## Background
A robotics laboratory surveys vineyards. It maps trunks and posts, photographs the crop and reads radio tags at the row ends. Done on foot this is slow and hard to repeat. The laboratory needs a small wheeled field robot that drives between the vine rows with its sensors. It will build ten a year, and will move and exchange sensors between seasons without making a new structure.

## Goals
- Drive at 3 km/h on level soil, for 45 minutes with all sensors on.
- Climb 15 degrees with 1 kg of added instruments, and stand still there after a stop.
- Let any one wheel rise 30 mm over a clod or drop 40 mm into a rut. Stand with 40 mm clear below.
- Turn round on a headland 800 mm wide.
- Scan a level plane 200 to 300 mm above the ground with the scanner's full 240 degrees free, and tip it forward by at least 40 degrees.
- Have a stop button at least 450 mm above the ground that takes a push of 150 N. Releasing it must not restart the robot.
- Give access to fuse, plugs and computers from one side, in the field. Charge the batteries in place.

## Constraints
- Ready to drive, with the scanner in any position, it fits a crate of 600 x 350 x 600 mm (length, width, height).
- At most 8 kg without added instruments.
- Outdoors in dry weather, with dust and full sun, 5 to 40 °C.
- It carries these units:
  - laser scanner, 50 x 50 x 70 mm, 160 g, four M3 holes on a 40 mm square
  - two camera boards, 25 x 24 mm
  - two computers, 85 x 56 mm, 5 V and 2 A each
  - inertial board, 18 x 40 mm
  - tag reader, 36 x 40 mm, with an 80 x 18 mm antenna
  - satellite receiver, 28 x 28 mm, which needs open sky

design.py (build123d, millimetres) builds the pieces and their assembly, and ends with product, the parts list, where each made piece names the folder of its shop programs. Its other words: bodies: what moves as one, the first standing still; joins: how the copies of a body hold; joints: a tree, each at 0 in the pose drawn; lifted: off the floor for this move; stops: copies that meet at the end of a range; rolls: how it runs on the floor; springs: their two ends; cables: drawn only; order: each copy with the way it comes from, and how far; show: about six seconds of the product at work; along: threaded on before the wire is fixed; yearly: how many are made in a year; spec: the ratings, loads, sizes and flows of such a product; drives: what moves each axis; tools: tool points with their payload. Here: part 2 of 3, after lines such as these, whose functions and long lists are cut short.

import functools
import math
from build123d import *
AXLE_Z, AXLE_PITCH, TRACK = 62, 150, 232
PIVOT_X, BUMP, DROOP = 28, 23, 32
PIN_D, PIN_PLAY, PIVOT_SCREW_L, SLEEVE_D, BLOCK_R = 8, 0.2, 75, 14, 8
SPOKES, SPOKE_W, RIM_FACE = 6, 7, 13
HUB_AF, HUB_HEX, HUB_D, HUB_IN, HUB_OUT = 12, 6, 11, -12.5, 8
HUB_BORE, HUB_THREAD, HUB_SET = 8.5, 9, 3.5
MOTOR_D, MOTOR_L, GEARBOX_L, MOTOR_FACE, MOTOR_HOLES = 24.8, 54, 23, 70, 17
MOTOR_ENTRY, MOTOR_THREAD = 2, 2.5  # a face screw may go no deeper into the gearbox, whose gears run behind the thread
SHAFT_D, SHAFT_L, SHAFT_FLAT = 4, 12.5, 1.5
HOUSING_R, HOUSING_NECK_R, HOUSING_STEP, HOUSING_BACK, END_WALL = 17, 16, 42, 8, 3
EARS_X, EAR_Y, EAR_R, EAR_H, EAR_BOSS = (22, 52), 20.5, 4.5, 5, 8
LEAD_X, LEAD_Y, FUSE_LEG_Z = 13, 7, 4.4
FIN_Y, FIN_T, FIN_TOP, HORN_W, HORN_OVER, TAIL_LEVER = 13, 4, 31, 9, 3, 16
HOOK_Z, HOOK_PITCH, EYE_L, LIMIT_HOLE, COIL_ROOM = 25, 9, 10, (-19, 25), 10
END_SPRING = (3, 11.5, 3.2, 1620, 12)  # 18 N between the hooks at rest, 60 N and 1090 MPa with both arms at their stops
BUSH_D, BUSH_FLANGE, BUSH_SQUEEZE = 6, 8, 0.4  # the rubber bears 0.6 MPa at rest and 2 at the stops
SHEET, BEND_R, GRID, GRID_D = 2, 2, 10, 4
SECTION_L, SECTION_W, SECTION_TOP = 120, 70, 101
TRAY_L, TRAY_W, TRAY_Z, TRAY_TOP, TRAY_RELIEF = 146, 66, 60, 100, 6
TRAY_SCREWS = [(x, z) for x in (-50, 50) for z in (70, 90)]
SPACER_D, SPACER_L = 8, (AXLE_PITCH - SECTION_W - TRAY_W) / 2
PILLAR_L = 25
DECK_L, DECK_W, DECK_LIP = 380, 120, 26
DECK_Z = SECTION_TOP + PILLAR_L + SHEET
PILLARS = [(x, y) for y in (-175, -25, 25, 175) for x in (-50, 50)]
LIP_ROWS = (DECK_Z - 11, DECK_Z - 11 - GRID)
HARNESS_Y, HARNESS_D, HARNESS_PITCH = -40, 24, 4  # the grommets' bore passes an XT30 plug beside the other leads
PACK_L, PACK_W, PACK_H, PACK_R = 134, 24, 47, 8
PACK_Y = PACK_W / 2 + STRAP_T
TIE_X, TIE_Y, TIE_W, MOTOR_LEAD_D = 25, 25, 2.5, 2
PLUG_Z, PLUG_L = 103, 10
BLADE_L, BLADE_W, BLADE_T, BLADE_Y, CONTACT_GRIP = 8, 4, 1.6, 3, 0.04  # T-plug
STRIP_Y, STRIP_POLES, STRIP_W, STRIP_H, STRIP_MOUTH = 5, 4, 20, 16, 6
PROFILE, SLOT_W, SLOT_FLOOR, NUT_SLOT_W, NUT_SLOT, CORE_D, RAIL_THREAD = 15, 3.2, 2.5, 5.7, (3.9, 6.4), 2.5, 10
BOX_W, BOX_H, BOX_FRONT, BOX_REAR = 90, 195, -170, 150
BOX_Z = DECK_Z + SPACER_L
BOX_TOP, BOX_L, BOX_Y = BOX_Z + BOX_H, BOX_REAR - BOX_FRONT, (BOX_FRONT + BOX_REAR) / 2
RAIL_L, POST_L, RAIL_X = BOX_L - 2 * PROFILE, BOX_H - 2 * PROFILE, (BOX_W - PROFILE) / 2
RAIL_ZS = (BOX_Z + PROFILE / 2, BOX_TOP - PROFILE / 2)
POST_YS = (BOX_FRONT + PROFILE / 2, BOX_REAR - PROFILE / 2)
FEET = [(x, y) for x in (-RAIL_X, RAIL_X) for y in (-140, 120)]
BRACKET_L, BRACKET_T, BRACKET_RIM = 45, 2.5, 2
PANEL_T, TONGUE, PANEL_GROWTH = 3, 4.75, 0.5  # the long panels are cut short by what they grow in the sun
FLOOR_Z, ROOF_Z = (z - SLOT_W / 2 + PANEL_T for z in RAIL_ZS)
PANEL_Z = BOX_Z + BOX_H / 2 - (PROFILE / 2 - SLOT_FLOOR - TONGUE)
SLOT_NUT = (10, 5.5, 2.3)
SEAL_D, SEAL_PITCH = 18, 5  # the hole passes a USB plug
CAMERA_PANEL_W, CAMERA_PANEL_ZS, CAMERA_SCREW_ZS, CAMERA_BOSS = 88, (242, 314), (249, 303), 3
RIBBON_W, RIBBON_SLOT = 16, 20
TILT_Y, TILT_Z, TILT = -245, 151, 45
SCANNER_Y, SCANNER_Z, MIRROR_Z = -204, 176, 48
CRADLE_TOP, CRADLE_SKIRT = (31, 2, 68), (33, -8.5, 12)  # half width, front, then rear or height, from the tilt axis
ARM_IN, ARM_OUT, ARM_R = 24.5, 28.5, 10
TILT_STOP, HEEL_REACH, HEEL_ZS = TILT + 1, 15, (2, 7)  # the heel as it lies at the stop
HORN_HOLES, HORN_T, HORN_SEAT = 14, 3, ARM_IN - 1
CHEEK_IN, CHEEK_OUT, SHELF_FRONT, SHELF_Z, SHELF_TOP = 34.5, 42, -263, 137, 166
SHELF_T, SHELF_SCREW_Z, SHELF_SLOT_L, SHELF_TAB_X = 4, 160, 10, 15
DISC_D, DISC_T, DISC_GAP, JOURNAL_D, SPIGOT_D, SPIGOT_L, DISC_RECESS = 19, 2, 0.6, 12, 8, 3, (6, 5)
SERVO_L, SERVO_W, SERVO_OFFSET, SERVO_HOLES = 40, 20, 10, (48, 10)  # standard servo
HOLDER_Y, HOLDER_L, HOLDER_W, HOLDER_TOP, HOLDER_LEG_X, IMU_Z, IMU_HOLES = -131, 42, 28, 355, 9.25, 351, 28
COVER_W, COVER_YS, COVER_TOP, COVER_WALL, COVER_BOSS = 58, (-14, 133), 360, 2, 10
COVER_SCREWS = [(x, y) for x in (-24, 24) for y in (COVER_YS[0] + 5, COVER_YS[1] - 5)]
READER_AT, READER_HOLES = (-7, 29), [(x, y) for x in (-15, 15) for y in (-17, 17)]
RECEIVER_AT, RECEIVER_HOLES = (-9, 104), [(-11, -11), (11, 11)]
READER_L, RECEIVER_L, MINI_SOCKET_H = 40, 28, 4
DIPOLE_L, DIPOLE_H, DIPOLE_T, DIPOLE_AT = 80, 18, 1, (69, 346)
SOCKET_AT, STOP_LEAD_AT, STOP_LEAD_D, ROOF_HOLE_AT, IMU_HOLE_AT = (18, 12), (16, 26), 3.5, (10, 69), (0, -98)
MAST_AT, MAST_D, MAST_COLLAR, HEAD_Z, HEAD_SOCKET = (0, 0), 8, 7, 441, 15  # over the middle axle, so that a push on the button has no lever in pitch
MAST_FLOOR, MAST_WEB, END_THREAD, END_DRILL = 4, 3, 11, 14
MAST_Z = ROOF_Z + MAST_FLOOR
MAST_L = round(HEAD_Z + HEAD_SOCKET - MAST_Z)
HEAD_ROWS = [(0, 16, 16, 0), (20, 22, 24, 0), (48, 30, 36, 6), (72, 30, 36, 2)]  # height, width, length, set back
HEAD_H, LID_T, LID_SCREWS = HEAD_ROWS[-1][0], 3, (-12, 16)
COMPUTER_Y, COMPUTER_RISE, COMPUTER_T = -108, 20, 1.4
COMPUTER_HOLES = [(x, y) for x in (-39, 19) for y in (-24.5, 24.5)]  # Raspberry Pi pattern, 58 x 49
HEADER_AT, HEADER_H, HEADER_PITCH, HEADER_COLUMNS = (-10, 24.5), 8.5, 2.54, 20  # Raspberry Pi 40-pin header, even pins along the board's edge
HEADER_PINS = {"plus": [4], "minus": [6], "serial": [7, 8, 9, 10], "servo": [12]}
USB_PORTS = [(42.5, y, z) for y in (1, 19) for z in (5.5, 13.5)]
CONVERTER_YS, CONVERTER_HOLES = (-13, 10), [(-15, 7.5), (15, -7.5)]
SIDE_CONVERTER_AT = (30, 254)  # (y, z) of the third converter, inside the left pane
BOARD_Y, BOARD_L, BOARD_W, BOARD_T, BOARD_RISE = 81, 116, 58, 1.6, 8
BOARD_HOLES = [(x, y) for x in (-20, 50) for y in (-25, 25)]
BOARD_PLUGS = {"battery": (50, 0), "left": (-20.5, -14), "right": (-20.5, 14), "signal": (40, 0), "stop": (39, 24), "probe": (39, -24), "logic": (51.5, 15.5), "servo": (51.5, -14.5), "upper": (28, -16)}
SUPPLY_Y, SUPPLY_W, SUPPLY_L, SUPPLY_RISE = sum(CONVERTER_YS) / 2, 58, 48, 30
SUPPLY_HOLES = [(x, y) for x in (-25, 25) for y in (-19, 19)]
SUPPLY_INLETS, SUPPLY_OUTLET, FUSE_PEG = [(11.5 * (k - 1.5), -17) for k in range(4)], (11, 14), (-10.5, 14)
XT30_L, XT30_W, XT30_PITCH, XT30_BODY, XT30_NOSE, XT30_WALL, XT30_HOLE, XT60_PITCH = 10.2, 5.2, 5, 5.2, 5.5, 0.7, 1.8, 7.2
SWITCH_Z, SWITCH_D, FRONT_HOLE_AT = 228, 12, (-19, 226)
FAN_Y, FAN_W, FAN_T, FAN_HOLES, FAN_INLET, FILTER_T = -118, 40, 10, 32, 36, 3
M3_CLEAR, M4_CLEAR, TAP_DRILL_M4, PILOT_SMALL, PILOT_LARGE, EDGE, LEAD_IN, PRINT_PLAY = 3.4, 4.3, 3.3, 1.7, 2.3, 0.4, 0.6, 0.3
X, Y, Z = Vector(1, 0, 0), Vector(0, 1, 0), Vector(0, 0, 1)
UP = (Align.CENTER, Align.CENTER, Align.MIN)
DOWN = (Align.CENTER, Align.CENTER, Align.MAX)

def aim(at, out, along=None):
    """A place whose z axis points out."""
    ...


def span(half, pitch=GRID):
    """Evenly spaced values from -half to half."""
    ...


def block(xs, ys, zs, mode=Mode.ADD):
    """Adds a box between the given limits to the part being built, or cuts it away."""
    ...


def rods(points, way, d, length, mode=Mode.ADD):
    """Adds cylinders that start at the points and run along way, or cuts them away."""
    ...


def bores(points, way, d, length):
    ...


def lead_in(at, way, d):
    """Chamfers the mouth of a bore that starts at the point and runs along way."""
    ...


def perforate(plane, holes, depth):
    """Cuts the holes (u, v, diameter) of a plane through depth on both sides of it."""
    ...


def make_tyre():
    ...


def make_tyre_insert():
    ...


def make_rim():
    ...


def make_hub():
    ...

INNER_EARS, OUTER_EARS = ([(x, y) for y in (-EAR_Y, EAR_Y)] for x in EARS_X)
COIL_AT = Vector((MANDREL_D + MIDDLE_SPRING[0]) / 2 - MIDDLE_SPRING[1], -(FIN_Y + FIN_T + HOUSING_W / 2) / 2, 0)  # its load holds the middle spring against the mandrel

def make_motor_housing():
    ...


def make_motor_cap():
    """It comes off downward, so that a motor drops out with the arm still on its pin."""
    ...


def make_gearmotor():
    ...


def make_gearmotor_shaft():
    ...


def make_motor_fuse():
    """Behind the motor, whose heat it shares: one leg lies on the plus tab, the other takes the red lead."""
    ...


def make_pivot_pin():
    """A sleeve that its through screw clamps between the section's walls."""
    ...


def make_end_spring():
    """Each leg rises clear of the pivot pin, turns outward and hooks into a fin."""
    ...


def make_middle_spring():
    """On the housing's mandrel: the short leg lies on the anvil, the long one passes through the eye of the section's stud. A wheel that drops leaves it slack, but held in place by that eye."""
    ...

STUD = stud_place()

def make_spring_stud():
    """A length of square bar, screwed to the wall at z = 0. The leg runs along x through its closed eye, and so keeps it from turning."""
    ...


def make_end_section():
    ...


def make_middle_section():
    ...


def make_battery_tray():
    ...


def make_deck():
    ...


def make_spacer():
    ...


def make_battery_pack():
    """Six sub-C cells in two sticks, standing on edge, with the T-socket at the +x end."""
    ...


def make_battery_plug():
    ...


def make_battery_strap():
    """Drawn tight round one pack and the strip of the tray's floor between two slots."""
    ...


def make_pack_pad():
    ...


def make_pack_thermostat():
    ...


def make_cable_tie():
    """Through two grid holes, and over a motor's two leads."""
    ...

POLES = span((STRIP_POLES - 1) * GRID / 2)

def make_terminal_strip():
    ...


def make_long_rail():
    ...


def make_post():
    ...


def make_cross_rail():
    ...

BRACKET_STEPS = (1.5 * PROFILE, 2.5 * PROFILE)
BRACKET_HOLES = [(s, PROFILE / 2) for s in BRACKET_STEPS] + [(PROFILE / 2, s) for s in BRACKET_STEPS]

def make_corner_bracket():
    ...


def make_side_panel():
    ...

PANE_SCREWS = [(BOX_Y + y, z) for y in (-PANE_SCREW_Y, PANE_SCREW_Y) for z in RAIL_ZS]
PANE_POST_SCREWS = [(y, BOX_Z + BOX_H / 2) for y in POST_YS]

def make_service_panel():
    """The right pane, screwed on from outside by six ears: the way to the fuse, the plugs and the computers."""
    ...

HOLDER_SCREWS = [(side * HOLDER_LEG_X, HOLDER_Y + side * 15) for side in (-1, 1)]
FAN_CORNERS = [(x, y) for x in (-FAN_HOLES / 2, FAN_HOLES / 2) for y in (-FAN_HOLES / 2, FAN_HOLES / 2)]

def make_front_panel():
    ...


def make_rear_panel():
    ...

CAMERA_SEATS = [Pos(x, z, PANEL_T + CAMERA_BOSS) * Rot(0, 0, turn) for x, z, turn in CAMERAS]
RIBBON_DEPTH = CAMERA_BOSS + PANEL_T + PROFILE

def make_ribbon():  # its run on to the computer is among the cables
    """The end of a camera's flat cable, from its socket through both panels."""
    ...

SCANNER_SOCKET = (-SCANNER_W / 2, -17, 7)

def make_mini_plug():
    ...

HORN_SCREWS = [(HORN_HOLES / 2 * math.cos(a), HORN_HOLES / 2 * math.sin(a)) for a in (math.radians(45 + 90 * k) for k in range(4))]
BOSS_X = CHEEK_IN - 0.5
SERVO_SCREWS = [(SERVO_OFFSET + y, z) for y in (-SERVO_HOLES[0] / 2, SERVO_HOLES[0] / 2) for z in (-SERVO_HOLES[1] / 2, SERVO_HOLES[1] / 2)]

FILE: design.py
def make_shelf():
    back, lip = BOX_FRONT - SHELF_T, -DECK_L / 2
    with BuildPart() as shelf:
        for side in (-1, 1):
            block((side * CHEEK_IN, side * CHEEK_OUT), (SHELF_FRONT, back), (SHELF_Z, SHELF_TOP))
        chamfer(shelf.edges().filter_by(Axis.X).group_by(Axis.Y)[0], 1)
        block((CHEEK_IN - 7, CHEEK_IN), (TILT_Y + 24, back), (SHELF_Z, TILT_Z + CRADLE_SKIRT[2] - 1))  # the cradle's rest
        block((ARM_OUT + 0.5, CHEEK_IN), (TILT_Y + ARM_R, TILT_Y + 24), (TILT_Z + HEEL_ZS[1], TILT_Z + CRADLE_SKIRT[2] - 1))  # ledge: past dead centre the unpowered cradle leans on it
        corners = [Vector(CHEEK_OUT, TILT_Y + 3, SHELF_TOP), Vector(CHEEK_OUT, back, SHELF_Z + 1), Vector(CHEEK_IN - 5, back, SHELF_TOP)]
        with BuildSketch(Plane(corners[0], z_dir=(corners[1] - corners[0]).cross(corners[2] - corners[0]))):  # facet that clears the post's screw
            Rectangle(200, 200)
        extrude(amount=20, mode=Mode.SUBTRACT)
        with BuildSketch(Plane.YZ.offset(-CHEEK_OUT)):
            Polygon((back, SHELF_SCREW_Z - 6), (back, SHELF_TOP), (back - 30, SHELF_TOP), (back - 18, SHELF_SCREW_Z - 6), align=None)
        extrude(amount=CHEEK_OUT - CHEEK_IN, mode=Mode.SUBTRACT)
        block((-CHEEK_IN, CHEEK_IN), (SHELF_FRONT + 2, back), (SHELF_Z, SHELF_Z + 3))
        block((-CHEEK_IN, CHEEK_IN), (SHELF_FRONT + 2, SHELF_FRONT + 6), (SHELF_Z, SHELF_Z + 8))
        block((-CAMERA_PANEL_W / 2, CAMERA_PANEL_W / 2), (back, BOX_FRONT), (SHELF_Z, SHELF_TOP + 1))
        block((-SHELF_TAB_X - 7, SHELF_TAB_X + 7), (lip - SHELF_T, lip), (LIP_ROWS[0] - 6, SHELF_Z))
        with BuildSketch(Plane.YZ):
            Polygon((lip - SHELF_T, LIP_ROWS[0]), (lip - SHELF_T, SHELF_Z), (lip - 34, SHELF_Z), align=None)
        extrude(amount=2, both=True)
        with BuildSketch(Plane.XZ.offset(-BOX_FRONT)):
            with Locations(*[(x, SHELF_SCREW_Z - 1) for x in (-RAIL_X, RAIL_X)]):
                SlotOverall(SHELF_SLOT_L, M3_CLEAR, rotation=90)
        extrude(amount=SHELF_T, mode=Mode.SUBTRACT)
        bores([(x, SHELF_FRONT, SHELF_SCREW_Z) for x in (-RAIL_X, RAIL_X)], Y, M3_CLEAR, back - SHELF_FRONT)  # a straight driver's way to the posts' screws
        bores([(x, lip, LIP_ROWS[0]) for x in (-SHELF_TAB_X, SHELF_TAB_X)], -Y, M3_CLEAR, SHELF_T)
        bores([(CHEEK_IN, TILT_Y, TILT_Z)], X, JOURNAL_D + PRINT_PLAY, CHEEK_OUT - CHEEK_IN)
        lead_in((CHEEK_OUT, TILT_Y, TILT_Z), -X, JOURNAL_D + PRINT_PLAY)
        with BuildSketch(Plane.YZ.offset(-CHEEK_OUT)):
            with Locations((TILT_Y + SERVO_OFFSET, TILT_Z)):
                Rectangle(SERVO_L + 0.6, SERVO_W + 0.6)
            with Locations(*[(TILT_Y + y, TILT_Z + z) for y, z in SERVO_SCREWS]):
                Circle(PILOT_LARGE / 2)
        extrude(amount=CHEEK_OUT - CHEEK_IN, mode=Mode.SUBTRACT)
    return shelf.part


JOURNAL_L = CHEEK_OUT + DISC_GAP - BOSS_X


def make_tilt_pivot():
    """The shoulder that seats on the cradle is at z = 0."""
    with BuildPart() as pivot:
        rods([(0, 0, 0)], -Z, SPIGOT_D, SPIGOT_L)
        rods([(0, 0, 0)], Z, JOURNAL_D, JOURNAL_L)
        rods([(0, 0, JOURNAL_L)], Z, DISC_D, DISC_T)
        rims = pivot.edges().filter_by(GeomType.CIRCLE).sort_by(Axis.Z)
        chamfer([rims[0], rims[-1]], EDGE)
        with Locations((0, 0, JOURNAL_L + DISC_T)):
            CounterBoreHole(M3_CLEAR / 2, DISC_RECESS[0] / 2, DISC_RECESS[1])
    return pivot.part


SERVO_TAB, SERVO_BOTTOM, SPLINE_END = -CHEEK_OUT - 2.5, -CHEEK_OUT - 29, -ARM_OUT - 1.5


def make_servo():
    with BuildPart() as servo:
        block((SERVO_BOTTOM, -CHEEK_IN - 0.5), (SERVO_OFFSET - SERVO_L / 2, SERVO_OFFSET + SERVO_L / 2), (-SERVO_W / 2, SERVO_W / 2))
        fillet(servo.edges().filter_by(Axis.X), 1.5)
        block((SERVO_TAB, -CHEEK_OUT), (SERVO_OFFSET - 27, SERVO_OFFSET + 27), (-9, 9))
        rods([(-CHEEK_IN - 0.5, 0, 0)], X, 13, 1.4)
        bores([(-CHEEK_OUT, 0, 0)], X, 5.84, 10)
        bores([(SERVO_TAB, y, z) for y, z in SERVO_SCREWS], X, M3_CLEAR, 2.5)
    return servo.part


def make_servo_output():
    with BuildPart() as spline:
        rods([(-CHEEK_OUT, 0, 0)], X, 5.8, SPLINE_END + CHEEK_OUT)
        bores([(SPLINE_END, 0, 0)], -X, 3, 7)
    return spline.part


def make_servo_horn():
    with BuildPart() as horn:
        rods([(-ARM_OUT, 0, 0)], -X, 2 * ARM_R, HORN_T)
        rods([(-ARM_OUT, 0, 0)], -X, 9, 4.5)
        bores([(SPLINE_END, 0, 0)], -X, 5.8, 4)
        bores([(-ARM_OUT, 0, 0)], -X, 3.2, 2)
        bores([(-ARM_OUT, y, z) for y, z in HORN_SCREWS], -X, 3, HORN_T)
    return horn.part


# ---------------------------------------------------------------- roof

IMU_SCREWS = [(0, HOLDER_Y + y) for y in (-IMU_HOLES / 2, IMU_HOLES / 2)]


def make_sensor_holder():
    half, foot, bed = HOLDER_W / 2, HOLDER_W / 2 - 2, IMU_Z - 2
    with BuildPart() as holder:
        with BuildSketch(Plane.XZ.offset(-HOLDER_Y)):
            Polygon((foot - 5.5, ROOF_Z), (foot, ROOF_Z), (foot, bed - 6), (half, bed - 4), (half, HOLDER_TOP), (half - 4.5, HOLDER_TOP), (half - 4.5, bed), (0, bed), (0, bed - 7), (foot - 5.5, bed - 7), align=None)
            mirror(about=Plane.YZ)
        extrude(amount=HOLDER_L / 2, both=True)
        for y in (-6, 6):
            block((-half, half), (HOLDER_Y + y - 4, HOLDER_Y + y + 4), (ROOF_Z + 4, bed - 7), Mode.SUBTRACT)
        rods([(*p, bed) for p in IMU_SCREWS], Z, 5.4, IMU_Z - bed)
        bores([(*p, IMU_Z) for p in IMU_SCREWS], -Z, PILOT_SMALL, 9)
        bores([(*p, ROOF_Z) for p in HOLDER_SCREWS], Z, PILOT_SMALL, 9)
    return holder.part


def module(width, length, holes, hole_d, parts, thickness=BOARD_T):
    """A bought circuit board with its larger parts (x, y, width, length, height; a negative height hangs below)."""
    with BuildPart() as board:
        with BuildSketch():
            RectangleRounded(width, length, 2)
            with Locations(*holes):
                Circle(hole_d / 2, mode=Mode.SUBTRACT)
        extrude(amount=thickness)
        for x, y, w, l, h in parts:
            block((x - w / 2, x + w / 2), (y - l / 2, y + l / 2), (0, h + thickness * (h > 0)))
    return board.part


def make_inertial_board():
    return module(18, 40, [(0, y - HOLDER_Y) for _, y in IMU_SCREWS], 2.4, [(0, 0, 7, 7, 1), (-4, -7, 4, 4, 1), (4, 7, 4, 4, 1), (5, 17.5, 6, 5, 2.4)])


def roof_module(width, length, holes, parts):
    """A board with a mini USB socket under its +y edge."""
    with BuildPart() as board:
        add(module(width, length, holes, 2.4, [*parts, (0, length / 2 - 3, 8, 6, -MINI_SOCKET_H)]))
        block((-3.5, 3.5), (length / 2 - 1.5, length / 2), (-MINI_SOCKET_H / 2 - 1.5 + CONTACT_GRIP, -MINI_SOCKET_H / 2 + 1.5), Mode.SUBTRACT)
    return board.part


def make_tag_reader():
    return roof_module(36, READER_L, READER_HOLES, [(0, 0, 22, 26, -4)])


def make_satellite_receiver():
    return roof_module(RECEIVER_L, RECEIVER_L, RECEIVER_HOLES, [(0, 0, 15, 15, 5), (0, -2, 12, 16, -2.5)])


def make_tag_antenna():
    with BuildPart() as dipole:
        with BuildSketch():
            RectangleRounded(DIPOLE_L, DIPOLE_H, 1)
        extrude(amount=DIPOLE_T)
    return dipole.part


ROOF_BOARD_Z = COVER_TOP - COVER_WALL - COVER_BOSS - BOARD_T
ROOF_BOARD_SCREWS = [(at[0] + x, at[1] + y) for at, holes in ((READER_AT, READER_HOLES), (RECEIVER_AT, RECEIVER_HOLES)) for x, y in holes]


def make_antenna_cover():
    length, middle, ceiling = COVER_YS[1] - COVER_YS[0], sum(COVER_YS) / 2, COVER_TOP - COVER_WALL
    with BuildPart() as cover:
        with BuildSketch(Plane.XY.offset(ROOF_Z)):
            with Locations((0, middle)):
                RectangleRounded(COVER_W, length, 4)
        extrude(amount=COVER_TOP - ROOF_Z)
        offset(amount=-COVER_WALL, openings=cover.faces().sort_by(Axis.Z)[0])
        fillet(cover.edges().group_by(Axis.Z)[-1], 1.5)
        rods([(*p, ROOF_Z) for p in COVER_SCREWS], Z, 8, ceiling - ROOF_Z)
        rods([(*p, ceiling) for p in ROOF_BOARD_SCREWS], -Z, 5.4, COVER_BOSS)
        rods([(*MAST_AT, ROOF_Z)], Z, MAST_D + 5, COVER_TOP + MAST_COLLAR - ROOF_Z)
        block((1 - COVER_W / 2, COVER_W / 2 - 1), (MAST_AT[1] - MAST_WEB / 2, MAST_AT[1] + MAST_WEB / 2), (ROOF_Z, ceiling))  # carries a blow on the stop button to the roof's edges
        bores([(*MAST_AT, MAST_Z)], Z, MAST_D + PRINT_PLAY, MAST_L)
        bores([(*MAST_AT, ROOF_Z)], Z, M4_CLEAR, MAST_FLOOR)
        lead_in((*MAST_AT, COVER_TOP + MAST_COLLAR), -Z, MAST_D + PRINT_PLAY)
        bores([(*p, ROOF_Z) for p in COVER_SCREWS], Z, PILOT_LARGE, 12)
        bores([(*p, ceiling - COVER_BOSS) for p in ROOF_BOARD_SCREWS], Z, PILOT_SMALL, 7)
        bores([(*SOCKET_AT, ceiling)], Z, 6.3, COVER_WALL)
        bores([(*STOP_LEAD_AT, ceiling)], Z, STOP_LEAD_D + PRINT_PLAY, COVER_WALL)
    return cover.part


def make_mast():
    with BuildPart() as mast:
        Cylinder(MAST_D / 2, MAST_L)
        chamfer(mast.edges().filter_by(GeomType.CIRCLE), EDGE)
        for way in (Z, -Z):  # M4 in each end
            bores([way * (MAST_L / 2)], -way, 4, END_THREAD)
            bores([way * (MAST_L / 2)], -way, TAP_DRILL_M4, END_DRILL)
    return mast.part


HEAD_FLOOR, HEAD_LEAD = HEAD_SOCKET + 4, (Vector(0, -6, 32), Vector(0, -0.6, -0.8))


def head_section(z, width, length, back, wall=0):
    with BuildSketch(Plane.XY.offset(z)) as section:
        with Locations((0, back)):
            RectangleRounded(width - 2 * wall, length - 2 * wall, 7.5 - wall)
    return section.sketch


def make_mast_head():
    with BuildPart() as head:
        loft([head_section(*row) for row in HEAD_ROWS], ruled=True)
        loft([head_section(HEAD_FLOOR, *HEAD_ROWS[1][1:], 2.6), *[head_section(*row, 2.2) for row in HEAD_ROWS[2:]]], ruled=True, mode=Mode.SUBTRACT)
        rods([(0, y, HEAD_H) for y in LID_SCREWS], -Z, 5.4, 8)
        block((-2, 2), (LID_SCREWS[0] - 3, LID_SCREWS[0]), (HEAD_H - 8, HEAD_H))
        block((-2, 2), (LID_SCREWS[1], LID_SCREWS[1] + 3), (HEAD_H - 8, HEAD_H))
        bores([(0, y, HEAD_H) for y in LID_SCREWS], -Z, PILOT_SMALL, 8)
        bores([(0, 0, 0)], Z, MAST_D + PRINT_PLAY, HEAD_SOCKET)
        lead_in((0, 0, 0), Z, MAST_D + PRINT_PLAY)
        bores([(0, 0, 0)], Z, M4_CLEAR, HEAD_FLOOR)
        bores([HEAD_LEAD[0]], HEAD_LEAD[1], 5.5, 20)
    return head.part


def make_mast_lid():
    _, width, length, back = HEAD_ROWS[-1]
    with BuildPart() as lid:
        extrude(head_section(0, width, length, back), amount=LID_T)
        chamfer(lid.edges().group_by(Axis.Z)[-1], 0.8)
        bores([(0, back, 0)], Z, 16.3, LID_T)  # 16 mm panel hole
        bores([(0, y, 0) for y in LID_SCREWS], Z, 2.5, LID_T)
    return lid.part


def make_stop_button():
    with BuildPart() as button:
        with BuildSketch(Plane.XZ) as outline:
            Polygon((0, -24), (7, -24), (7, -12), (8, -12), (8, 0), (9.5, 0), (9.5, 3), (6, 3), (6, 9), (11, 9), (11, 15), (0, 17), align=None)
            fillet(outline.vertices().sort_by_distance((11, 15))[0], 3)
        revolve(axis=Axis.Z)
        for x in (-3, 3):
            block((x - 0.3, x + 0.3), (-1.4, 1.4), (-29, -24))
    return button.part


def make_antenna_socket():
    with BuildPart() as socket:
        rods([(0, 0, -7)], Z, 6, 7)
        with BuildSketch():
            RegularPolygon(4, 6, major_radius=False)
        extrude(amount=3)
        rods([(0, 0, 3)], Z, 6.3, 9)
        bores([(0, 0, 10)], Z, 4.2, 2)
    return socket.part


# ---------------------------------------------------------------- boards and switch

XT30_PINS = (-XT30_PITCH / 2, XT30_PITCH / 2)


def make_drive_board():
    with BuildPart() as board:
        add(module(BOARD_L, BOARD_W, BOARD_HOLES, 3.2, []))
        bores([(x, y + pin) for x, y in (BOARD_PLUGS["left"], BOARD_PLUGS["right"]) for pin in XT30_PINS], Z, XT30_HOLE, BOARD_T)
    return board.part


def make_supply_board():
    with BuildPart() as board:
        add(module(SUPPLY_W, SUPPLY_L, SUPPLY_HOLES, 3.2, []))
        bores([(x, y + pin) for x, y in SUPPLY_INLETS for pin in XT30_PINS], Z, XT30_HOLE, BOARD_T)
        bores([FUSE_PEG], Z, 2.4, BOARD_T)
    return board.part


def xt30_outline(inset):
    """Keyed by two cut corners at the minus end, which is -x."""
    with BuildSketch() as outline:
        Rectangle(XT30_L - 2 * inset, XT30_W - 2 * inset)
        chamfer(outline.vertices().group_by(Axis.X)[0], 1.5 - 0.6 * inset)
    return outline.sketch


@functools.cache
def make_xt30(male, on_board):  # the contacts inside are left out
    """The back is at z = 0. The male half shrouds its pins, and the female's nose enters that shroud."""
    with BuildPart() as half:
        extrude(xt30_outline(0), amount=XT30_BODY + XT30_NOSE * male)
        nose = xt30_outline(XT30_WALL + CONTACT_GRIP / 2 * male)
        extrude(Pos(0, 0, XT30_BODY) * nose, amount=XT30_NOSE, mode=Mode.SUBTRACT if male else Mode.ADD)
        if on_board:
            rods([(x, 0, 0) for x in XT30_PINS], -Z, XT30_HOLE - 0.2, BOARD_T + 1)
    return half.part


def make_computer():
    parts = [(33, 19, 19, 14, 15.5), (33, 1, 19, 14, 15.5), (32, -17.5, 21, 16, 13.5), (*HEADER_AT, 51, 5, HEADER_H), (-12, 2, 14, 14, 6), (2.5, -16.5, 3, 21, 5.5), (-10.5, -22.5, 15, 11, 6), (-31.5, -25, 7.5, 6, 3)]
    with BuildPart() as computer:
        add(module(85, 56, COMPUTER_HOLES, 2.75, parts, COMPUTER_T))
        for x, y, z in USB_PORTS:
            block((x - 8, x), (y - 6, y + 6), (z - 2.25 + CONTACT_GRIP, z + 2.25), Mode.SUBTRACT)
    return computer.part


def make_usb_plug():
    with BuildPart() as plug:
        block((0, 16), (-7.5, 7.5), (-3.6, 3.6))
        fillet(plug.edges().filter_by(Axis.X), 1.5)
        block((-8, 0), (-6, 6), (-2.25, 2.25))
    return plug.part


def make_converter():
    with BuildPart() as converter:
        add(module(43, 21, CONVERTER_HOLES, 3.2, [(4, -3, 12, 12, 7), (3, 7, 9.5, 4.8, 10), (-7, 0, 8, 10, 4.5)]))
        rods([(-16, -1.5, 0), (16, 1.5, 0)], Z, 8, 11.5)
    return converter.part


def make_fan():
    with BuildPart() as fan:
        with BuildSketch():
            RectangleRounded(FAN_W, FAN_W, 3)
            Circle(FAN_W / 2 - 1, mode=Mode.SUBTRACT)
            with Locations(*FAN_CORNERS):
                Circle(M3_CLEAR / 2, mode=Mode.SUBTRACT)
        extrude(amount=FAN_T)
        rods([(0, 0, 1)], Z, 20, FAN_T - 1)
        with PolarLocations(13.5, 7), Locations(Pos(0, 0, 4.5) * Rot(35, 0, 0)):
            Box(8.5, 8, 0.8)
        with Locations((0, 0, FAN_T)), PolarLocations(0, 2, angular_range=180):
            Box(FAN_W - 1, 2, 1.2, align=DOWN)
    return fan.part


def make_air_filter():  # its fine mesh is left out
    with BuildPart() as frame:
        with BuildSketch():
            RectangleRounded(FAN_W, FAN_W, 3)
            Circle(FAN_INLET / 2, mode=Mode.SUBTRACT)
            Rectangle(FAN_W, 1.2)
            Rectangle(1.2, FAN_W)
            with Locations(*FAN_CORNERS):
                Circle(M3_CLEAR / 2, mode=Mode.SUBTRACT)
        extrude(amount=FILTER_T)
    return frame.part


def make_main_switch():
    with BuildPart() as switch:
        block((-8, 8), (-14, 14), (-PANEL_T - 18, -PANEL_T))
        rods([(0, 0, -PANEL_T)], Z, SWITCH_D, 10)
        with Locations(Pos(0, 0, 5) * Rot(-12, 0, 0)):
            Cone(1.8, 2.6, 15, align=UP)
        for y in (-9, 9):
            block((-3, 3), (y - 0.5, y + 0.5), (-PANEL_T - 26, -PANEL_T - 18))
    return switch.part


# ---------------------------------------------------------------- standard parts

@functools.cache
def screw(kind, d, length):
    head_d, head_h, key = {"ISO4762": {3: (5.5, 3, 2.5), 4: (7, 4, 3)}, "ISO7380": {3: (5.7, 1.65, 2), 4: (7.6, 2.2, 2.5)}, "ISO7045": {2.5: (5, 2.1, 0)}, "TAPPING": {2.2: (4.2, 1.8, 0), 2.9: (5.5, 2.4, 0)}}[kind][d]
    point = 0.8 * d if kind == "TAPPING" else 0.12 * d
    with BuildPart() as part:
        with BuildSketch(Plane.XZ):
            with BuildLine():
                shoulder = (head_d / 2, head_h * {"ISO4762": 0.9, "ISO7380": 0.15}.get(kind, 0.5))
                crown = (head_d * {"ISO4762": 0.45, "ISO7380": 0.22}.get(kind, 0.3), head_h)
                Polyline(crown, (0, head_h), (0, -length), (0.1 * d if kind == "TAPPING" else d / 2 - point, -length), (d / 2, point - length), (d / 2, 0), (head_d / 2, 0), shoulder)
                RadiusArc(crown, shoulder, head_d * 0.55)
            make_face()
        revolve(axis=Axis.Z)
        with BuildSketch(Plane.XY.offset(head_h)):
            if key:
                RegularPolygon(key / 2, 6, major_radius=False)
            else:
                Rectangle(head_d / 2, head_d / 8)
                Rectangle(head_d / 8, head_d / 2)
        extrude(amount=-0.55 * head_h, mode=Mode.SUBTRACT)
    return part.part


def make_set_screw():
    with BuildPart() as grub:
        Cylinder(1.5, 4, align=DOWN)
        chamfer(grub.edges().sort_by(Axis.Z)[0], 0.36)
        with BuildSketch():
            RegularPolygon(0.75, 6, major_radius=False)
        extrude(amount=-1.5, mode=Mode.SUBTRACT)
    return grub.part


@functools.cache
def hexagon(d, flats, height, collar=0, stud=0):
    """A nut or pillar; collar: the height of a locknut's nylon ring; stud: the length of a male end."""
    with BuildPart() as part:
        with BuildSketch():
            RegularPolygon(flats / 2, 6, major_radius=False)
        extrude(amount=height)
        if collar:
            rods([(0, 0, height)], Z, flats - 0.4, collar)
        if stud:
            rods([(0, 0, 0)], -Z, d, stud)
        bores([(0, 0, height + collar)], -Z, d, 8 if stud else height + collar)
    return part.part


@functools.cache
def ring(bore, *steps):
    """A washer, sleeve or grommet from (diameter, from, to) steps."""
    with BuildPart() as part:
        for d, low, high in steps:
            rods([(0, 0, low)], Z, d, high - low)
        Hole(bore / 2)
    return part.part


def grommet(hole, wall):
    return ring(hole - 4, (hole + 1, -1, 0), (hole, 0, wall), (hole + 3, wall, wall + 1.5))


# The bores (x, y, diameter) of the seals, each as wide as its lead
ROOF_BORES = [(0, -SEAL_PITCH, 3), (-SEAL_PITCH, 0, 3), (0, SEAL_PITCH, STOP_LEAD_D)]
FRONT_BORES = [(-SEAL_PITCH / 2, y, 1.2) for y in span(2, 2)] + [(SEAL_PITCH / 2, 0, 3)]


def make_seal(holes):  # the slit to each bore, which lets it go round leads that have their plugs on, is left out
    with BuildPart() as seal:
        for d, low, high in ((SEAL_D + 1, -1, 0), (SEAL_D, 0, PANEL_T), (SEAL_D + 3, PANEL_T, PANEL_T + 1.5)):
            rods([(0, 0, low)], Z, d, high - low)
        perforate(Plane.XY, holes, 2 * PANEL_T)
    return seal.part


def make_slot_nut():
    """M3 nut for the 15 mm profile, with a leaf that presses on the slot's floor and keeps it where it is put."""
    (length, width, height), floor = SLOT_NUT, NUT_SLOT[1] - SLOT_FLOOR
    with BuildPart() as nut:
        Box(length, width, height, align=UP)
        chamfer(nut.edges().filter_by(Axis.Z), 0.5)
        with BuildSketch(Plane.XZ):
            Polygon((2, height), (2.5, height), (length / 2, floor - 0.3), (length / 2, floor), (length / 2 - 0.5, floor), (2, height + 0.3), align=None)
        extrude(amount=SLOT_W / 2 - 0.3, both=True)
        Hole(1.5)
    return nut.part


# ---------------------------------------------------------------- places

AXLES = {"front": -AXLE_PITCH, "middle": 0, "rear": AXLE_PITCH}
CORNERS = [(f"{axle} {name}", side, y) for axle, y in AXLES.items() for name, side in (("left", 1), ("right", -1))]
ARMS = [Pos(side * PIVOT_X, y, AXLE_Z) * Rot(0, 0, 90 - 90 * side) for _, side, y in CORNERS]
END_ARMS, MIDDLE_ARMS = ARMS[:2] + ARMS[4:], ARMS[2:4]
PIVOTS = [(side * PIVOT_X, y, 1 if y > 0 else -1) for _, side, y in CORNERS]  # the last number: the wall that has the screw's head
COILS = [arm * Pos(COIL_AT) * Rot(90, 0, 0) for arm in MIDDLE_ARMS]
WHEELS = [arm * Pos(TRACK / 2 - PIVOT_X, 0, 0) * Rot(0, 90, 0) for arm in ARMS]
BAYS = (-AXLE_PITCH / 2, AXLE_PITCH / 2)
PACKS = [bay + y for bay in BAYS for y in (-PACK_Y, PACK_Y)]
TRAY_BOLTS = [(x, bay + way * TRAY_W / 2, z, way) for bay in BAYS for way in (-1, 1) for x, z in TRAY_SCREWS]
MIDDLE_BOLTS, END_BOLTS = TRAY_BOLTS[4:12], TRAY_BOLTS[:4] + TRAY_BOLTS[12:]  # each is driven through the empty hole opposite
HOOK_AT = AXLE_Z + HOOK_Z
BRACKETS = [aim((side * BOX_W / 2, y, z), side * X, u if u.cross(v).X * side > 0 else v) for side in (-1, 1) for y, u in ((BOX_FRONT, Y), (BOX_REAR, -Y)) for z, v in ((BOX_Z, Z), (BOX_TOP, -Z))]
NUT_SEAT = NUT_SLOT[1]
FACE = aim((0, BOX_FRONT, 0), -Y, X)
CRADLE, SCANNER = Pos(0, TILT_Y, TILT_Z), Pos(0, SCANNER_Y, SCANNER_Z)
HEAD = Pos(*MAST_AT, MAST_Z + MAST_L - HEAD_SOCKET) * Rot(0, 0, 180)  # its lead leaves toward the rear, where the cover is
BUTTON = HEAD * Pos(0, HEAD_ROWS[-1][3], HEAD_H + LID_T)
SWITCH = aim((0, POST_YS[1] + PANEL_T / 2, SWITCH_Z), Y, -X)
COMPUTER_ZS = [FLOOR_Z + COMPUTER_RISE + k * (COMPUTER_RISE + COMPUTER_T) for k in range(2)]
COMPUTERS = [Pos(0, COMPUTER_Y, z) * Rot(0, 0, 90) for z in COMPUTER_ZS]
PANE = aim((-BOX_W / 2 - PANEL_T, 0, 0), X, Y)
FRONT_SEAL = aim((FRONT_HOLE_AT[0], POST_YS[0] + PANEL_T / 2, FRONT_HOLE_AT[1]), -Y, X)
REAR_INSIDE = POST_YS[1] - PANEL_T / 2
READER, RECEIVER = Pos(*READER_AT, ROOF_BOARD_Z), Pos(*RECEIVER_AT, ROOF_BOARD_Z) * Rot(0, 0, 180)
MODULE_PLUGS = [board * Pos(0, length / 2, -MINI_SOCKET_H / 2) * Rot(0, 0, -90) for board, length in ((READER, READER_L), (RECEIVER, RECEIVER_L))]
DIPOLE = aim((COVER_W / 2 - COVER_WALL, *DIPOLE_AT), -X, Y)
TIES = [(side * (TIE_X if y else TIE_X + GRID), y - math.copysign(TIE_Y, y or -1)) for _, side, y in CORNERS]
THERMOSTAT = Pos(PACK_L / 2 - 5, PACKS[1], TRAY_Z + SHEET + PACK_H)
BOARD_Z = FLOOR_Z + BOARD_RISE
BOARD = Pos(0, BOARD_Y, BOARD_Z) * Rot(0, 0, 90)
SUPPLY = Pos(0, SUPPLY_Y, FLOOR_Z + SUPPLY_RISE)
SIDE_CONVERTER = aim((RAIL_X - PANEL_T / 2 - BOARD_RISE, *SIDE_CONVERTER_AT), -X, -Y)
PACK_SOCKETS = [SUPPLY * Pos(*p, BOARD_T) * Rot(0, 0, 90) for p in SUPPLY_INLETS]
MOTOR_SOCKETS = [BOARD * Pos(*BOARD_PLUGS[side], BOARD_T) * Rot(0, 0, 90) for side in ("left", "right")]
MATED = Pos(0, 0, 2 * XT30_BODY + XT30_NOSE) * Rot(180, 0, 0)

# ---------------------------------------------------------------- wiring

RED, BLACK, WHITE = "red plastic", "black plastic", "white plastic"


def point(place, *at):
    return (place * Pos(*at)).position


def lead(d, finish, *stops):
    """A cable through stops: a point on the chassis, or (body, point, direction); a direction of None follows the neighbours."""
    stops = [s if isinstance(s, tuple) and isinstance(s[0], str) else ("chassis", s, None) for s in stops]
    at = [Vector(s[1]) for s in stops]
    runs = [(b - a).normalized() for a, b in zip(at, at[1:])]
    ways = [Vector(s[2]) if s[2] is not None else a + b for s, a, b in zip(stops, runs[:1] + runs, runs + runs[-1:])]
    return {"d": d, "finish": finish, "through": [[s[0], [round(v, 2) for v in p], [round(v, 3) for v in w.normalized()]] for s, p, w in zip(stops, at, ways)]}


def on(at, way):
    return ("chassis", at, way)


def mouth(x, end, shift=0, rise=0):
    """A place in the terminal strip's front (-1) or rear (1) mouth of the pole at x."""
    return Vector(x + shift, STRIP_Y + end * (STRIP_W / 2 - 3), SECTION_TOP + STRIP_MOUTH + rise)


def pad(name, along=0, across=0):
    return point(BOARD, BOARD_PLUGS[name][0] + along, BOARD_PLUGS[name][1] + across, BOARD_T)


def header_pin(computer, name):
    """Where a lead ends on a computer's header: on its pin, or amid the pins of its cores."""
    pins = [Vector((n - 1) // 2 - (HEADER_COLUMNS - 1) / 2, 0.5 - n % 2) * HEADER_PITCH for n in HEADER_PINS[name]]
    return point(computer, Vector(*HEADER_AT, COMPUTER_T + HEADER_H) + sum(pins, Vector()) / len(pins))


def harness_slot(column, row):
    """A place in the bore of the deck's and the floor's grommets, on a grid of four by four."""
    return Vector((column - 1.5) * HARNESS_PITCH, HARNESS_Y + (row - 1.6) * HARNESS_PITCH)


def rising(slot):
    return [on(slot + (DECK_Z - 3) * Z, Z), on(slot + (FLOOR_Z + 4) * Z, Z)]


def plug_in(socket, plus):
    """The last stops of a lead that ends in a pole of the XT30 plug on this socket."""
    end = point(socket * MATED, XT30_PINS[plus], 0, 0)
    return [on(end + 8 * Z, -Z), on(end, -Z)]


def motor_leads():
    """Red goes to the same tab of every motor, by its fuse. Each pair rises through the notch in a loop that pays out at full droop, and is tied down to the section."""
    for (corner, side, y), tie in zip(CORNERS, TIES):
        end = -1 if y < 0 else 1
        along = -end if y else 1
        for colour, pole, tab in ((RED, side * POLES[-1], 1), (BLACK, side * POLES[-2], -1)):
            arm, x, start, near = corner + " arm", side * (PIVOT_X + LEAD_X), y + side * tab * LEAD_Y, side * tab * along
            tied = Vector(tie[0] + side * near * MOTOR_LEAD_D / 2, tie[1], SECTION_TOP + MOTOR_LEAD_D / 2)
            loop = [(arm, (x, start, AXLE_Z + FUSE_LEG_Z * (tab > 0)), Z), (arm, (x, start, AXLE_Z + HOUSING_R), Z), on((x + side * 4, start - along * 2, SECTION_TOP + 3), Z),
                    on(((x + tied.X) / 2, y + along * (5 + 3 * near), 117), (-side, along * 0.6, 0)), on(tied - along * 3 * Y, along * Y), on(tied + along * 2 * Y, along * Y)]
            if y:
                stop = mouth(pole, end, 0, -1.5)
                route = [on((tied.X, end * 102, 113 + tab), -end * Y), on((side * (19 + tab), end * 60, 113 + tab), -end * Y), on(stop + end * 14 * Y, -end * Y)]
            else:
                stop = mouth(pole, end, 0, 1.2)
                route = [on(((pole + tied.X) / 2, 39 - 2 * tab, 108), -side * X), on(stop + 9 * Y, -Y)]
            yield lead(MOTOR_LEAD_D, colour, *loop, *route, on(stop, -end * Y))


def limit_cables():
    """Slack at rest, and taut when both arms of an end axle have dropped by half their travel."""
    for axle in ("front", "rear"):
        x, y, z = PIVOT_X + LIMIT_HOLE[0], AXLES[axle], AXLE_Z + LIMIT_HOLE[1]
        left, right = f"{axle} left arm", f"{axle} right arm"
        yield lead(1.2, "stainless steel", (left, (x, y + FIN_Y + FIN_T + 3, z), -Y), (left, (x, y + FIN_Y, z), -Y), (left, (x - 2, y + 3, z - 4), None), (left, (0, y, z - 10), (-1, -0.2, 0)),
                   (right, (2 - x, y - 3, z - 4), None), (right, (-x, y - FIN_Y, z), -Y), (right, (-x, y - FIN_Y - FIN_T - 3, z), -Y))


def pack_leads():
    """Each pack has a pair of its own, up to its diode on the supply board."""
    for k, (y, socket) in enumerate(zip(PACKS, PACK_SOCKETS)):
        end, outer = (1 if y > 0 else -1), abs(y) > AXLE_PITCH / 2
        for j, (colour, across) in enumerate(((BLACK, BLADE_Y), (RED, -BLADE_Y))):
            column = 2 * (k % 2) + j
            start, slot, down = Vector(PACK_L / 2 + PLUG_L, y + across, PLUG_Z + 1), harness_slot(column, 1 + k // 2), plug_in(socket, colour == RED)
            middle, lane, top = end * (AXLE_PITCH / 2 + (3 if outer else -3)) + across / 2, 23 + 2.6 * column, down[0][1]
            under = [on((lane, 50, 122), -Y), on((lane, -15, 122), -Y), on(slot + (11, 0, 118), -X)] if end > 0 else [on(slot + (2, -13, 117), Y)]
            over = [on(((slot.X + top.X) / 2, -30 - 3 * j, 185), Z), on((top.X, top.Y - 7 - 2 * j, top.Z + 10 + 4 * j), Y)]
            yield lead(2.4, colour, on(start, X), on(start + (9, (middle - y) * 0.7, 9), Z), on((start.X, middle, 121), -X), on((42, middle, 120), -X), *under, *rising(slot), *over, *down)


def main_leads():
    for k, (pole, colour) in enumerate(zip(POLES, (RED, BLACK, BLACK, RED))):
        side, start, down = math.copysign(1, pole), mouth(pole, -1, 0, 1.2), plug_in(MOTOR_SOCKETS[pole < 0], colour == RED)
        lane = side * (27.5 if colour == RED else 24)
        yield lead(3, colour, on(start, -Y), on(start - 8 * Y, -Y), *rising(harness_slot(k, 3)), on((lane, -31, 182), (side * 0.3, 0.3, 1)), on((lane, 10, 212), Y), on(down[0][1] + (0, -6, 24), (0, 0.5, -1)), *down)
    terminals = [point(SWITCH, 0, y, -PANEL_T - 26) for y in (9, -9)]
    plus, minus = (point(SUPPLY, SUPPLY_OUTLET[0] + way * XT60_PITCH / 2, SUPPLY_OUTLET[1], BOARD_T) for way in (-1, 1))
    feed, ground = (pad("battery", 0, way * XT60_PITCH / 2) for way in (1, -1))
    yield lead(4, RED, on(plus, Z), on(plus + 28 * Z, Z), on((3, 55, terminals[0].Z), Y), on(terminals[0], Y))
    yield lead(4, RED, on(terminals[1], -Y), on((-2, 102, 207), -Z), on(feed + 26 * Z, -Z), on(feed, -Z))
    yield lead(4, BLACK, on(minus, Z), on(minus + 28 * Z, Z), on((10, 60, 224), Y), on(ground + 26 * Z, -Z), on(ground, -Z))


def converter_way(end, level):
    """From a converter's terminal out between the supply board's pillars, to the side of the box."""
    side = math.copysign(1, end.X)
    return [on(end, Z), on(end + 6 * Z, Z), (side * 19, 0.85 * end.Y, 165 + level), on((side * 28, 0.4 * end.Y, 166 + level), side * X)]


def reverse(stops):
    return [(s[0], s[1], -Vector(s[2])) if isinstance(s[0], str) else s for s in stops[::-1]]

def low_power_leads():
    top = BOARD_Z + BOARD_T
    serial, pulses = (header_pin(COMPUTERS[1], name) for name in ("serial", "servo"))
    outputs = [[Vector(20, y + across, top) for across in (8.5, -8.5)] for y in CONVERTER_YS]
    through = lambda bore: [on(point(FRONT_SEAL, *bore[:2], z), Y) for z in (7, -4)]
    for k, (colour, way) in enumerate(((RED, 1), (BLACK, -1))):
        for j, (name, y) in enumerate(zip(("logic", "servo"), CONVERTER_YS)):
            source, level = pad(name, -2 * way), 2 * j + k
            yield lead(1.6, colour, on(source, Z), on(source + 18 * Z, Z), on((-33, 85, 184 + 2 * level), -Y), on((-35, 25, 166 + 2 * level), -Y), *reverse(converter_way(Vector(-20, y + 8.5 * way, top), level)))
        low, high = (header_pin(place, "plus" if colour == RED else "minus") for place in COMPUTERS)
        feed, (inlet, outlet) = pad("upper", -2 * way), [point(SIDE_CONVERTER, x, 8.5 * way, BOARD_T) for x in (-20, 20)]
        yield lead(1.6, colour, on(feed, Z), on(feed + 18 * Z, Z), on((16 + 3 * k, 80, 229 - 4 * k), (0, -0.6, 1)), on(inlet - 6 * X, X), on(inlet, X))
        yield lead(1.6, colour, on(outlet, -X), on(outlet - 6 * X, -X), on((16, -30, 242 - 4 * k), (0, -1, -0.5)), on((14, -72, 218 - 2 * k), (-0.5, -1, 0)), on(high + (12, 0, 17 - 2 * k), -X), on(high, -Z))
        yield lead(1.6, colour, *converter_way(outputs[0][k], 1.5), on((33.5, -25, 164 + 2 * k), -Y), on((0, -58, 160 + 2 * k), -X), on((-32.5, -72, 179 + 2 * k), -Y), on((-31, low.Y + 9, 182), (0.5, -1, 0)), on(low, -Z))
        fan = Vector(12 + 1.3 * k, FAN_Y + FAN_W / 2, FLOOR_Z + FAN_T - 1)
        yield lead(1.2, colour, *converter_way(outputs[0][k], 0), on((33.5, -25, 158 + 2 * k), -Y), on(fan + (3, 35, 1), -Y), on(fan, -Y))
    servo = point(CRADLE, SERVO_BOTTOM + 4, SERVO_OFFSET - SERVO_L / 2, 0)
    for k, colour in enumerate((RED, BLACK, WHITE)):
        z = 1.3 * (k - 1)
        inside = [on((20, -75, 230 + z), (0.4, 1, -0.2)), on((33.5, -18, 186 + z), (0, 1, -1)), *reverse(converter_way(outputs[1][k], 3))] if k < 2 else [pulses + (-4, -5, 20), on(pulses, -Z)]
        yield lead(1.2, colour, on(servo + z * Z, -Y), on(servo + (-4.5, -4.5, z), -X), on(servo + (-8, 2, z), Y), on(servo + (-7, 36, z), Y), (-66, -202, 150 + z), (-48, -184, 166 + z), (-35, -177, 205 + z), *through(FRONT_BORES[k]), *inside)
    yield lead(3, "grey plastic", on(pad("signal"), Z), on(pad("signal") + 16 * Z, Z), on((-16, 85, 212), (-0.2, -1, 0.5)), on((-26, -30, 232), -Y), on(serial + 18 * Z, -Z), on(serial, -Z))
    ports = [point(COMPUTERS[1], x + 16, y, z) for x, y, z in USB_PORTS]
    into = lambda k: [on(ports[k] + (0, 9 + 4 * (k % 2 == 0), 20), -Z), on(ports[k] + (0, 9 + 4 * (k % 2 == 0), 9), -Z), on(ports[k], -Y)]
    plug = point(SCANNER, Vector(SCANNER_SOCKET) + (-11, 5.5, 0))
    yield lead(3, BLACK, ("cradle", plug, Y), (-40, -195, 176), (-46, -180, 190), (-35, -182, 219), *through(FRONT_BORES[3]), on((-17, -70, 244), Y), *into(3))
    yield lead(3, BLACK, on((5, HOLDER_Y + 20, IMU_Z + 2.8), Y), on((*IMU_HOLE_AT, ROOF_Z + 6), -Z), on((*IMU_HOLE_AT, ROOF_Z - 8), -Z), *into(1))
    sealed = [[on((ROOF_HOLE_AT[0] + x, ROOF_HOLE_AT[1] + y, ROOF_Z + z), -Z) for z in (4, -8)] for x, y, _ in ROOF_BORES]
    for k, place in enumerate(MODULE_PLUGS):
        yield lead(3, BLACK, on(point(place, -11, 5.5 * (1 - 2 * k), 0), X), *sealed[k], on((ports[2 * k].X, 10, 268), (0, -1, -0.7)), *into(2 * k))
    yield lead(3, "blue plastic", on(point(COMPUTERS[0], 42.5, -17.5, 7), Y), on(point(COMPUTERS[0], 62, -17.5, 17.7), Z), on(point(COMPUTERS[1], 42.5, -17.5, 7), -Y))
    yield lead(1.4, BLACK, on(point(READER, 0, -8, -4), -Z), on((8, 35, 335), (1, 1, 0)), on(point(DIPOLE, -12, 0, 4), Y), on(point(DIPOLE, 0, 0, DIPOLE_T), (1, 1, 0)))
    yield lead(2, BLACK, on((*SOCKET_AT, COVER_TOP - 7), -Z), on((23, 42, 331), Y), on((23, 87, 332), Y), on((4, 104, 333), -X), on(point(RECEIVER, 0, -2, -2.5), Z))
    for k, seat in enumerate(CAMERA_SEATS):
        socket, knee = point(FACE * seat, 0, 11, -0.85), point(FACE * seat, 0, RIBBON_SLOT - 2, -0.85)
        start, end = point(FACE * seat, 0, RIBBON_SLOT, -3), point(COMPUTERS[k], 2.5, -16.5, COMPUTER_T + 5.5)
        route = [on((8, -155, 215), -Z), on((12, -145, 179), Y)] if k == 0 else [on((18, -125, 270), -Z)]
        yield lead(0.3, WHITE, on(socket, knee - socket), on(knee, knee - socket), on(start, Y), on(start + (RIBBON_DEPTH - 3) * Y, Y), *route, on(end + 3 * Z, -Z), on(end, -Z))
    away = HEAD_LEAD[1].rotate(Axis.Z, 180)
    yield lead(STOP_LEAD_D, WHITE, on(point(BUTTON, 3, 0, -29), -Z), on(point(HEAD, HEAD_LEAD[0]), away), on(point(HEAD, HEAD_LEAD[0] + HEAD_LEAD[1] * 16), away), on((10, 24, 415), -Z),
               on((*STOP_LEAD_AT, COVER_TOP + 3), -Z), on((*STOP_LEAD_AT, COVER_TOP - 4), -Z), on((16.5, 40, 330), Y), on((16, 62, 332), Y), *sealed[2], on((-20, 55, 270), -Z), on(pad("stop") + 50 * Z, -Z), on(pad("stop"), -Z))
    gap, down = (DECK_Z + BOX_Z) / 2, harness_slot(1.5, 0)
    yield lead(3, WHITE, on(pad("probe"), Z), on(pad("probe") + 16 * Z, Z), on((33, 70, 196), -Y), on((33, -30, 194), -Y), on(down + (10, -2, 166), (-1, 0, -1)), on(down + (FLOOR_Z + 4) * Z, -Z), on(down + (FLOOR_Z - PANEL_T - 1) * Z, -Z),
               on(down + (5, -10, gap + 1.5), (0.4, -1, 0)), on((24, -112, gap), (0.3, -1, 0)), on((42, -127, gap), X), on((60, -105, gap), (0.3, 1, 0)), on((71, -76, 127), (0.3, 1, -0.4)),
               on(point(THERMOSTAT, 11, 0, 8), (-0.3, 0.2, -1)), on(point(THERMOSTAT, 0, 0, 1.8), -X))


if __name__ == "__main__":
    tyre, insert, rim, hub, set_screw = make_tyre(), make_tyre_insert(), make_rim(), make_hub(), make_set_screw()
    housing, cap, motor, shaft, pin = make_motor_housing(), make_motor_cap(), make_gearmotor(), make_gearmotor_shaft(), make_pivot_pin()
    end_spring, middle_spring, end_section, tray = make_end_spring(), make_middle_spring(), make_end_section(), make_battery_tray()
    pack, plug, strap, ribbon = make_battery_pack(), make_battery_plug(), make_battery_strap(), make_ribbon()
    long_rail, post, cross_rail, bracket, slot_nut = make_long_rail(), make_post(), make_cross_rail(), make_corner_bracket(), make_slot_nut()
    computer, usb_plug, converter, pack_pad, tie = make_computer(), make_usb_plug(), make_converter(), make_pack_pad(), make_cable_tie()
    nut, locknut, washer = hexagon(3, 5.5, 2.4), hexagon(3, 5.5, 2.4, collar=1.6), ring(3.2, (7, 0, 0.5))
    motor_fuse, air_filter, mini_plug = make_motor_fuse(), make_air_filter(), make_mini_plug()
    bush = ring(END_SPRING[0], (BUSH_FLANGE, 0, 0.8), (BUSH_D + BUSH_SQUEEZE, -EYE_L, 0))
    assembly = Compound(children=[
        Location() * make_middle_section(),  # Middle section-1
        *[Pos(0, y, 0) * end_section for y in (-AXLE_PITCH, AXLE_PITCH)],  # End section
        *[Pos(0, y, 0) * tray for y in BAYS],  # Battery tray
        *[aim((x, y, z), way * Y) * make_spacer() for x, y, z, way in TRAY_BOLTS] + [Pos(x, y, DECK_Z) * make_spacer() for x, y in FEET],  # Spacer
        *[aim((x, y - way * SHEET, z), -way * Y) * screw("ISO7380", 3, 16) for x, y, z, way in MIDDLE_BOLTS],  # Tray screw
        *[aim((x, y + way * (SPACER_L + SHEET), z), way * Y, X) * locknut for x, y, z, way in MIDDLE_BOLTS],  # Tray nut
        *[aim((x, y + way * (SPACER_L + SHEET), z), way * Y) * screw("ISO7380", 3, 14) for x, y, z, way in END_BOLTS],  # Section screw
        *[aim((x, y - way * SHEET, z), -way * Y, X) * nut for x, y, z, way in END_BOLTS],  # Section nut
        *[Pos(x, y, SECTION_TOP) * hexagon(3, 5.5, PILLAR_L) for x, y in PILLARS],  # Deck pillar
        *[aim((x, y, SECTION_TOP - SHEET), -Z) * screw("ISO7380", 3, 8) for x, y in PILLARS],  # Pillar screw
        Location() * make_deck(),  # Deck-1
        *[Pos(x, y, DECK_Z) * screw("ISO7380", 3, 8) for x, y in PILLARS],  # Deck screw
        Pos(0, HARNESS_Y, DECK_Z - SHEET) * grommet(HARNESS_D, SHEET),  # Deck grommet-1
        *[arm * housing for arm in ARMS],  # Motor housing
        *[arm * cap for arm in ARMS],  # Motor cap
        *[arm * place * screw("TAPPING", 2.9, 13) for arm in ARMS for place in [aim((*p, -EAR_H), -Z) for p in INNER_EARS] + [Pos(*p, EAR_H) for p in OUTER_EARS]],  # Cap screw
        *[arm * motor for arm in ARMS],  # Gearmotor
        *[arm * shaft for arm in ARMS],  # Gearmotor shaft
        *[arm * motor_fuse for arm in ARMS],  # Motor fuse
        *[arm * aim((MOTOR_FACE + END_WALL, y, 0), X) * screw("ISO7380", 3, END_WALL + MOTOR_ENTRY) for arm in ARMS for y in (-MOTOR_HOLES / 2, MOTOR_HOLES / 2)],  # Motor screw
        *[arm * Rot(90, 0, 0) * pin for arm in ARMS],  # Pivot pin
        *[aim((x, y + way * SECTION_W / 2, AXLE_Z), way * Y) * screw("ISO4762", 4, PIVOT_SCREW_L) for x, y, way in PIVOTS],  # Pivot screw
        *[aim((x, y - way * SECTION_W / 2, AXLE_Z), -way * Y, Z) * hexagon(4, 7, 3.2) for x, y, way in PIVOTS],  # Pivot nut
        *[arm * aim((0, FIN_Y, HOOK_Z), -Y) * bush for arm in END_ARMS],  # Spring grommet
        *[arm * (aim((LIMIT_HOLE[0], FIN_Y + FIN_T, LIMIT_HOLE[1]), Y)) * ring(1.2, (4, 0, 3)) for arm in END_ARMS],  # Cable ferrule
        *[Pos(0, y, AXLE_Z) * Rot(90, 0, 0) * end_spring for y in (-AXLE_PITCH, AXLE_PITCH)],  # End spring
        *[place * middle_spring for place in COILS],  # Middle spring
        *[arm * STUD * make_spring_stud() for arm in MIDDLE_ARMS],  # Spring stud
        *[arm * STUD * aim((0, 0, -SHEET), -Z) * screw("ISO7380", 4, 8) for arm in MIDDLE_ARMS],  # Stud screw
        *[wheel * hub for wheel in WHEELS],  # Hub
        *[wheel * aim((-SHAFT_FLAT - 4, 0, HUB_IN + HUB_SET), -X) * set_screw for wheel in WHEELS],  # Set screw
        *[wheel * rim for wheel in WHEELS],  # Rim
        *[wheel * insert for wheel in WHEELS],  # Tyre insert
        *[Pos(side * TRACK / 2, y, AXLE_Z) * Rot(0, 90, 0) * tyre for _, side, y in CORNERS],  # Tyre
        *[wheel * Pos(0, 0, RIM_FACE) * screw("ISO4762", 4, 12) for wheel in WHEELS],  # Wheel screw
        *[Pos(0, y, TRAY_Z + SHEET) * pack for y in PACKS],  # Battery pack
        *[Pos(PACK_L / 2, y, PLUG_Z) * plug for y in PACKS],  # Battery plug
        *[Pos(0, y, TRAY_Z + SHEET) * strap for y in PACKS],  # Battery strap
        *[aim((side * (TRAY_L / 2 - SHEET), y, (TRAY_Z + TRAY_TOP) / 2), -side * X, Y) * pack_pad for y in BAYS for side in (-1, 1)],  # Pack pad
        THERMOSTAT * make_pack_thermostat(),  # Pack thermostat-1
        *[Pos(*p, SECTION_TOP) * tie for p in TIES],  # Cable tie
        Pos(0, STRIP_Y, SECTION_TOP) * make_terminal_strip(),  # Terminal strip-1
        *[Pos(x, STRIP_Y, SECTION_TOP + 8) * screw("ISO4762", 3, 16) for x in (-GRID, GRID)],  # Strip screw
        *[aim((x, STRIP_Y, SECTION_TOP - SHEET), -Z, X) * locknut for x in (-GRID, GRID)],  # Strip nut
        *[Pos(x, BOX_Y, z) * Rot(90, 0, 0) * long_rail for z in RAIL_ZS for x in (-RAIL_X, RAIL_X)],  # Long rail
        *[Pos(0, y, z) * Rot(0, 90, 0) * cross_rail for z in RAIL_ZS for y in POST_YS],  # Cross rail
        *[Pos(x, y, BOX_Z + BOX_H / 2) * post for y in POST_YS for x in (-RAIL_X, RAIL_X)],  # Post
        *[place * bracket for place in BRACKETS],  # Corner bracket
        *[place * Pos(*p, BRACKET_T) * screw("ISO7380", 3, 6) for place in BRACKETS for p in BRACKET_HOLES],  # Bracket screw
        *[place * Pos(PROFILE / 2, PROFILE / 2, BRACKET_T) * screw("ISO7380", 3, 10) for place in BRACKETS],  # Corner screw
        *[aim((side * (RAIL_X + NUT_SEAT), y, z), -side * X, Y) * slot_nut for z in RAIL_ZS for side in (-1, 1) for s in BRACKET_STEPS for y in (BOX_FRONT + s, BOX_REAR - s)],  # Rail nut
        *[aim((side * (RAIL_X + NUT_SEAT), y, z), -side * X, Z) * slot_nut for y in POST_YS for side in (-1, 1) for s in BRACKET_STEPS for z in (BOX_Z + s, BOX_TOP - s)],  # Post nut
        *[aim((x, POST_YS[0] - NUT_SEAT, z), Y, Z) * slot_nut for z in (SHELF_SCREW_Z, *CAMERA_SCREW_ZS) for x in (-RAIL_X, RAIL_X)],  # Face nut
        *[aim((x, y, RAIL_ZS[0] - NUT_SEAT), Z, Y) * slot_nut for x, y in FEET],  # Foot nut
        *[aim((-RAIL_X - NUT_SEAT, *p), X, along) * slot_nut for points, along in ((PANE_SCREWS, Y), (PANE_POST_SCREWS, Z)) for p in points],  # Pane nut
        *[aim((x, y, DECK_Z - SHEET), -Z) * washer for x, y in FEET],  # Foot washer
        *[aim((x, y, DECK_Z - SHEET - 0.5), -Z) * screw("ISO4762", 3, 14) for x, y in FEET],  # Foot screw
        aim((RAIL_X - PANEL_T / 2, BOX_Y, PANEL_Z), X, Y) * make_side_panel(),  # Side panel-1
        PANE * make_service_panel(),  # Service panel-1
        *[PANE * aim((*p, 0), -Z) * washer for p in PANE_SCREWS + PANE_POST_SCREWS],  # Pane washer
        *[PANE * aim((*p, -0.5), -Z) * screw("ISO7380", 3, 8) for p in PANE_SCREWS + PANE_POST_SCREWS],  # Pane screw
        aim((0, POST_YS[0] + PANEL_T / 2, 0), -Y, X) * make_front_panel(),  # Front panel-1
        aim((0, POST_YS[1] + PANEL_T / 2, 0), -Y, X) * make_rear_panel(),  # Rear panel-1
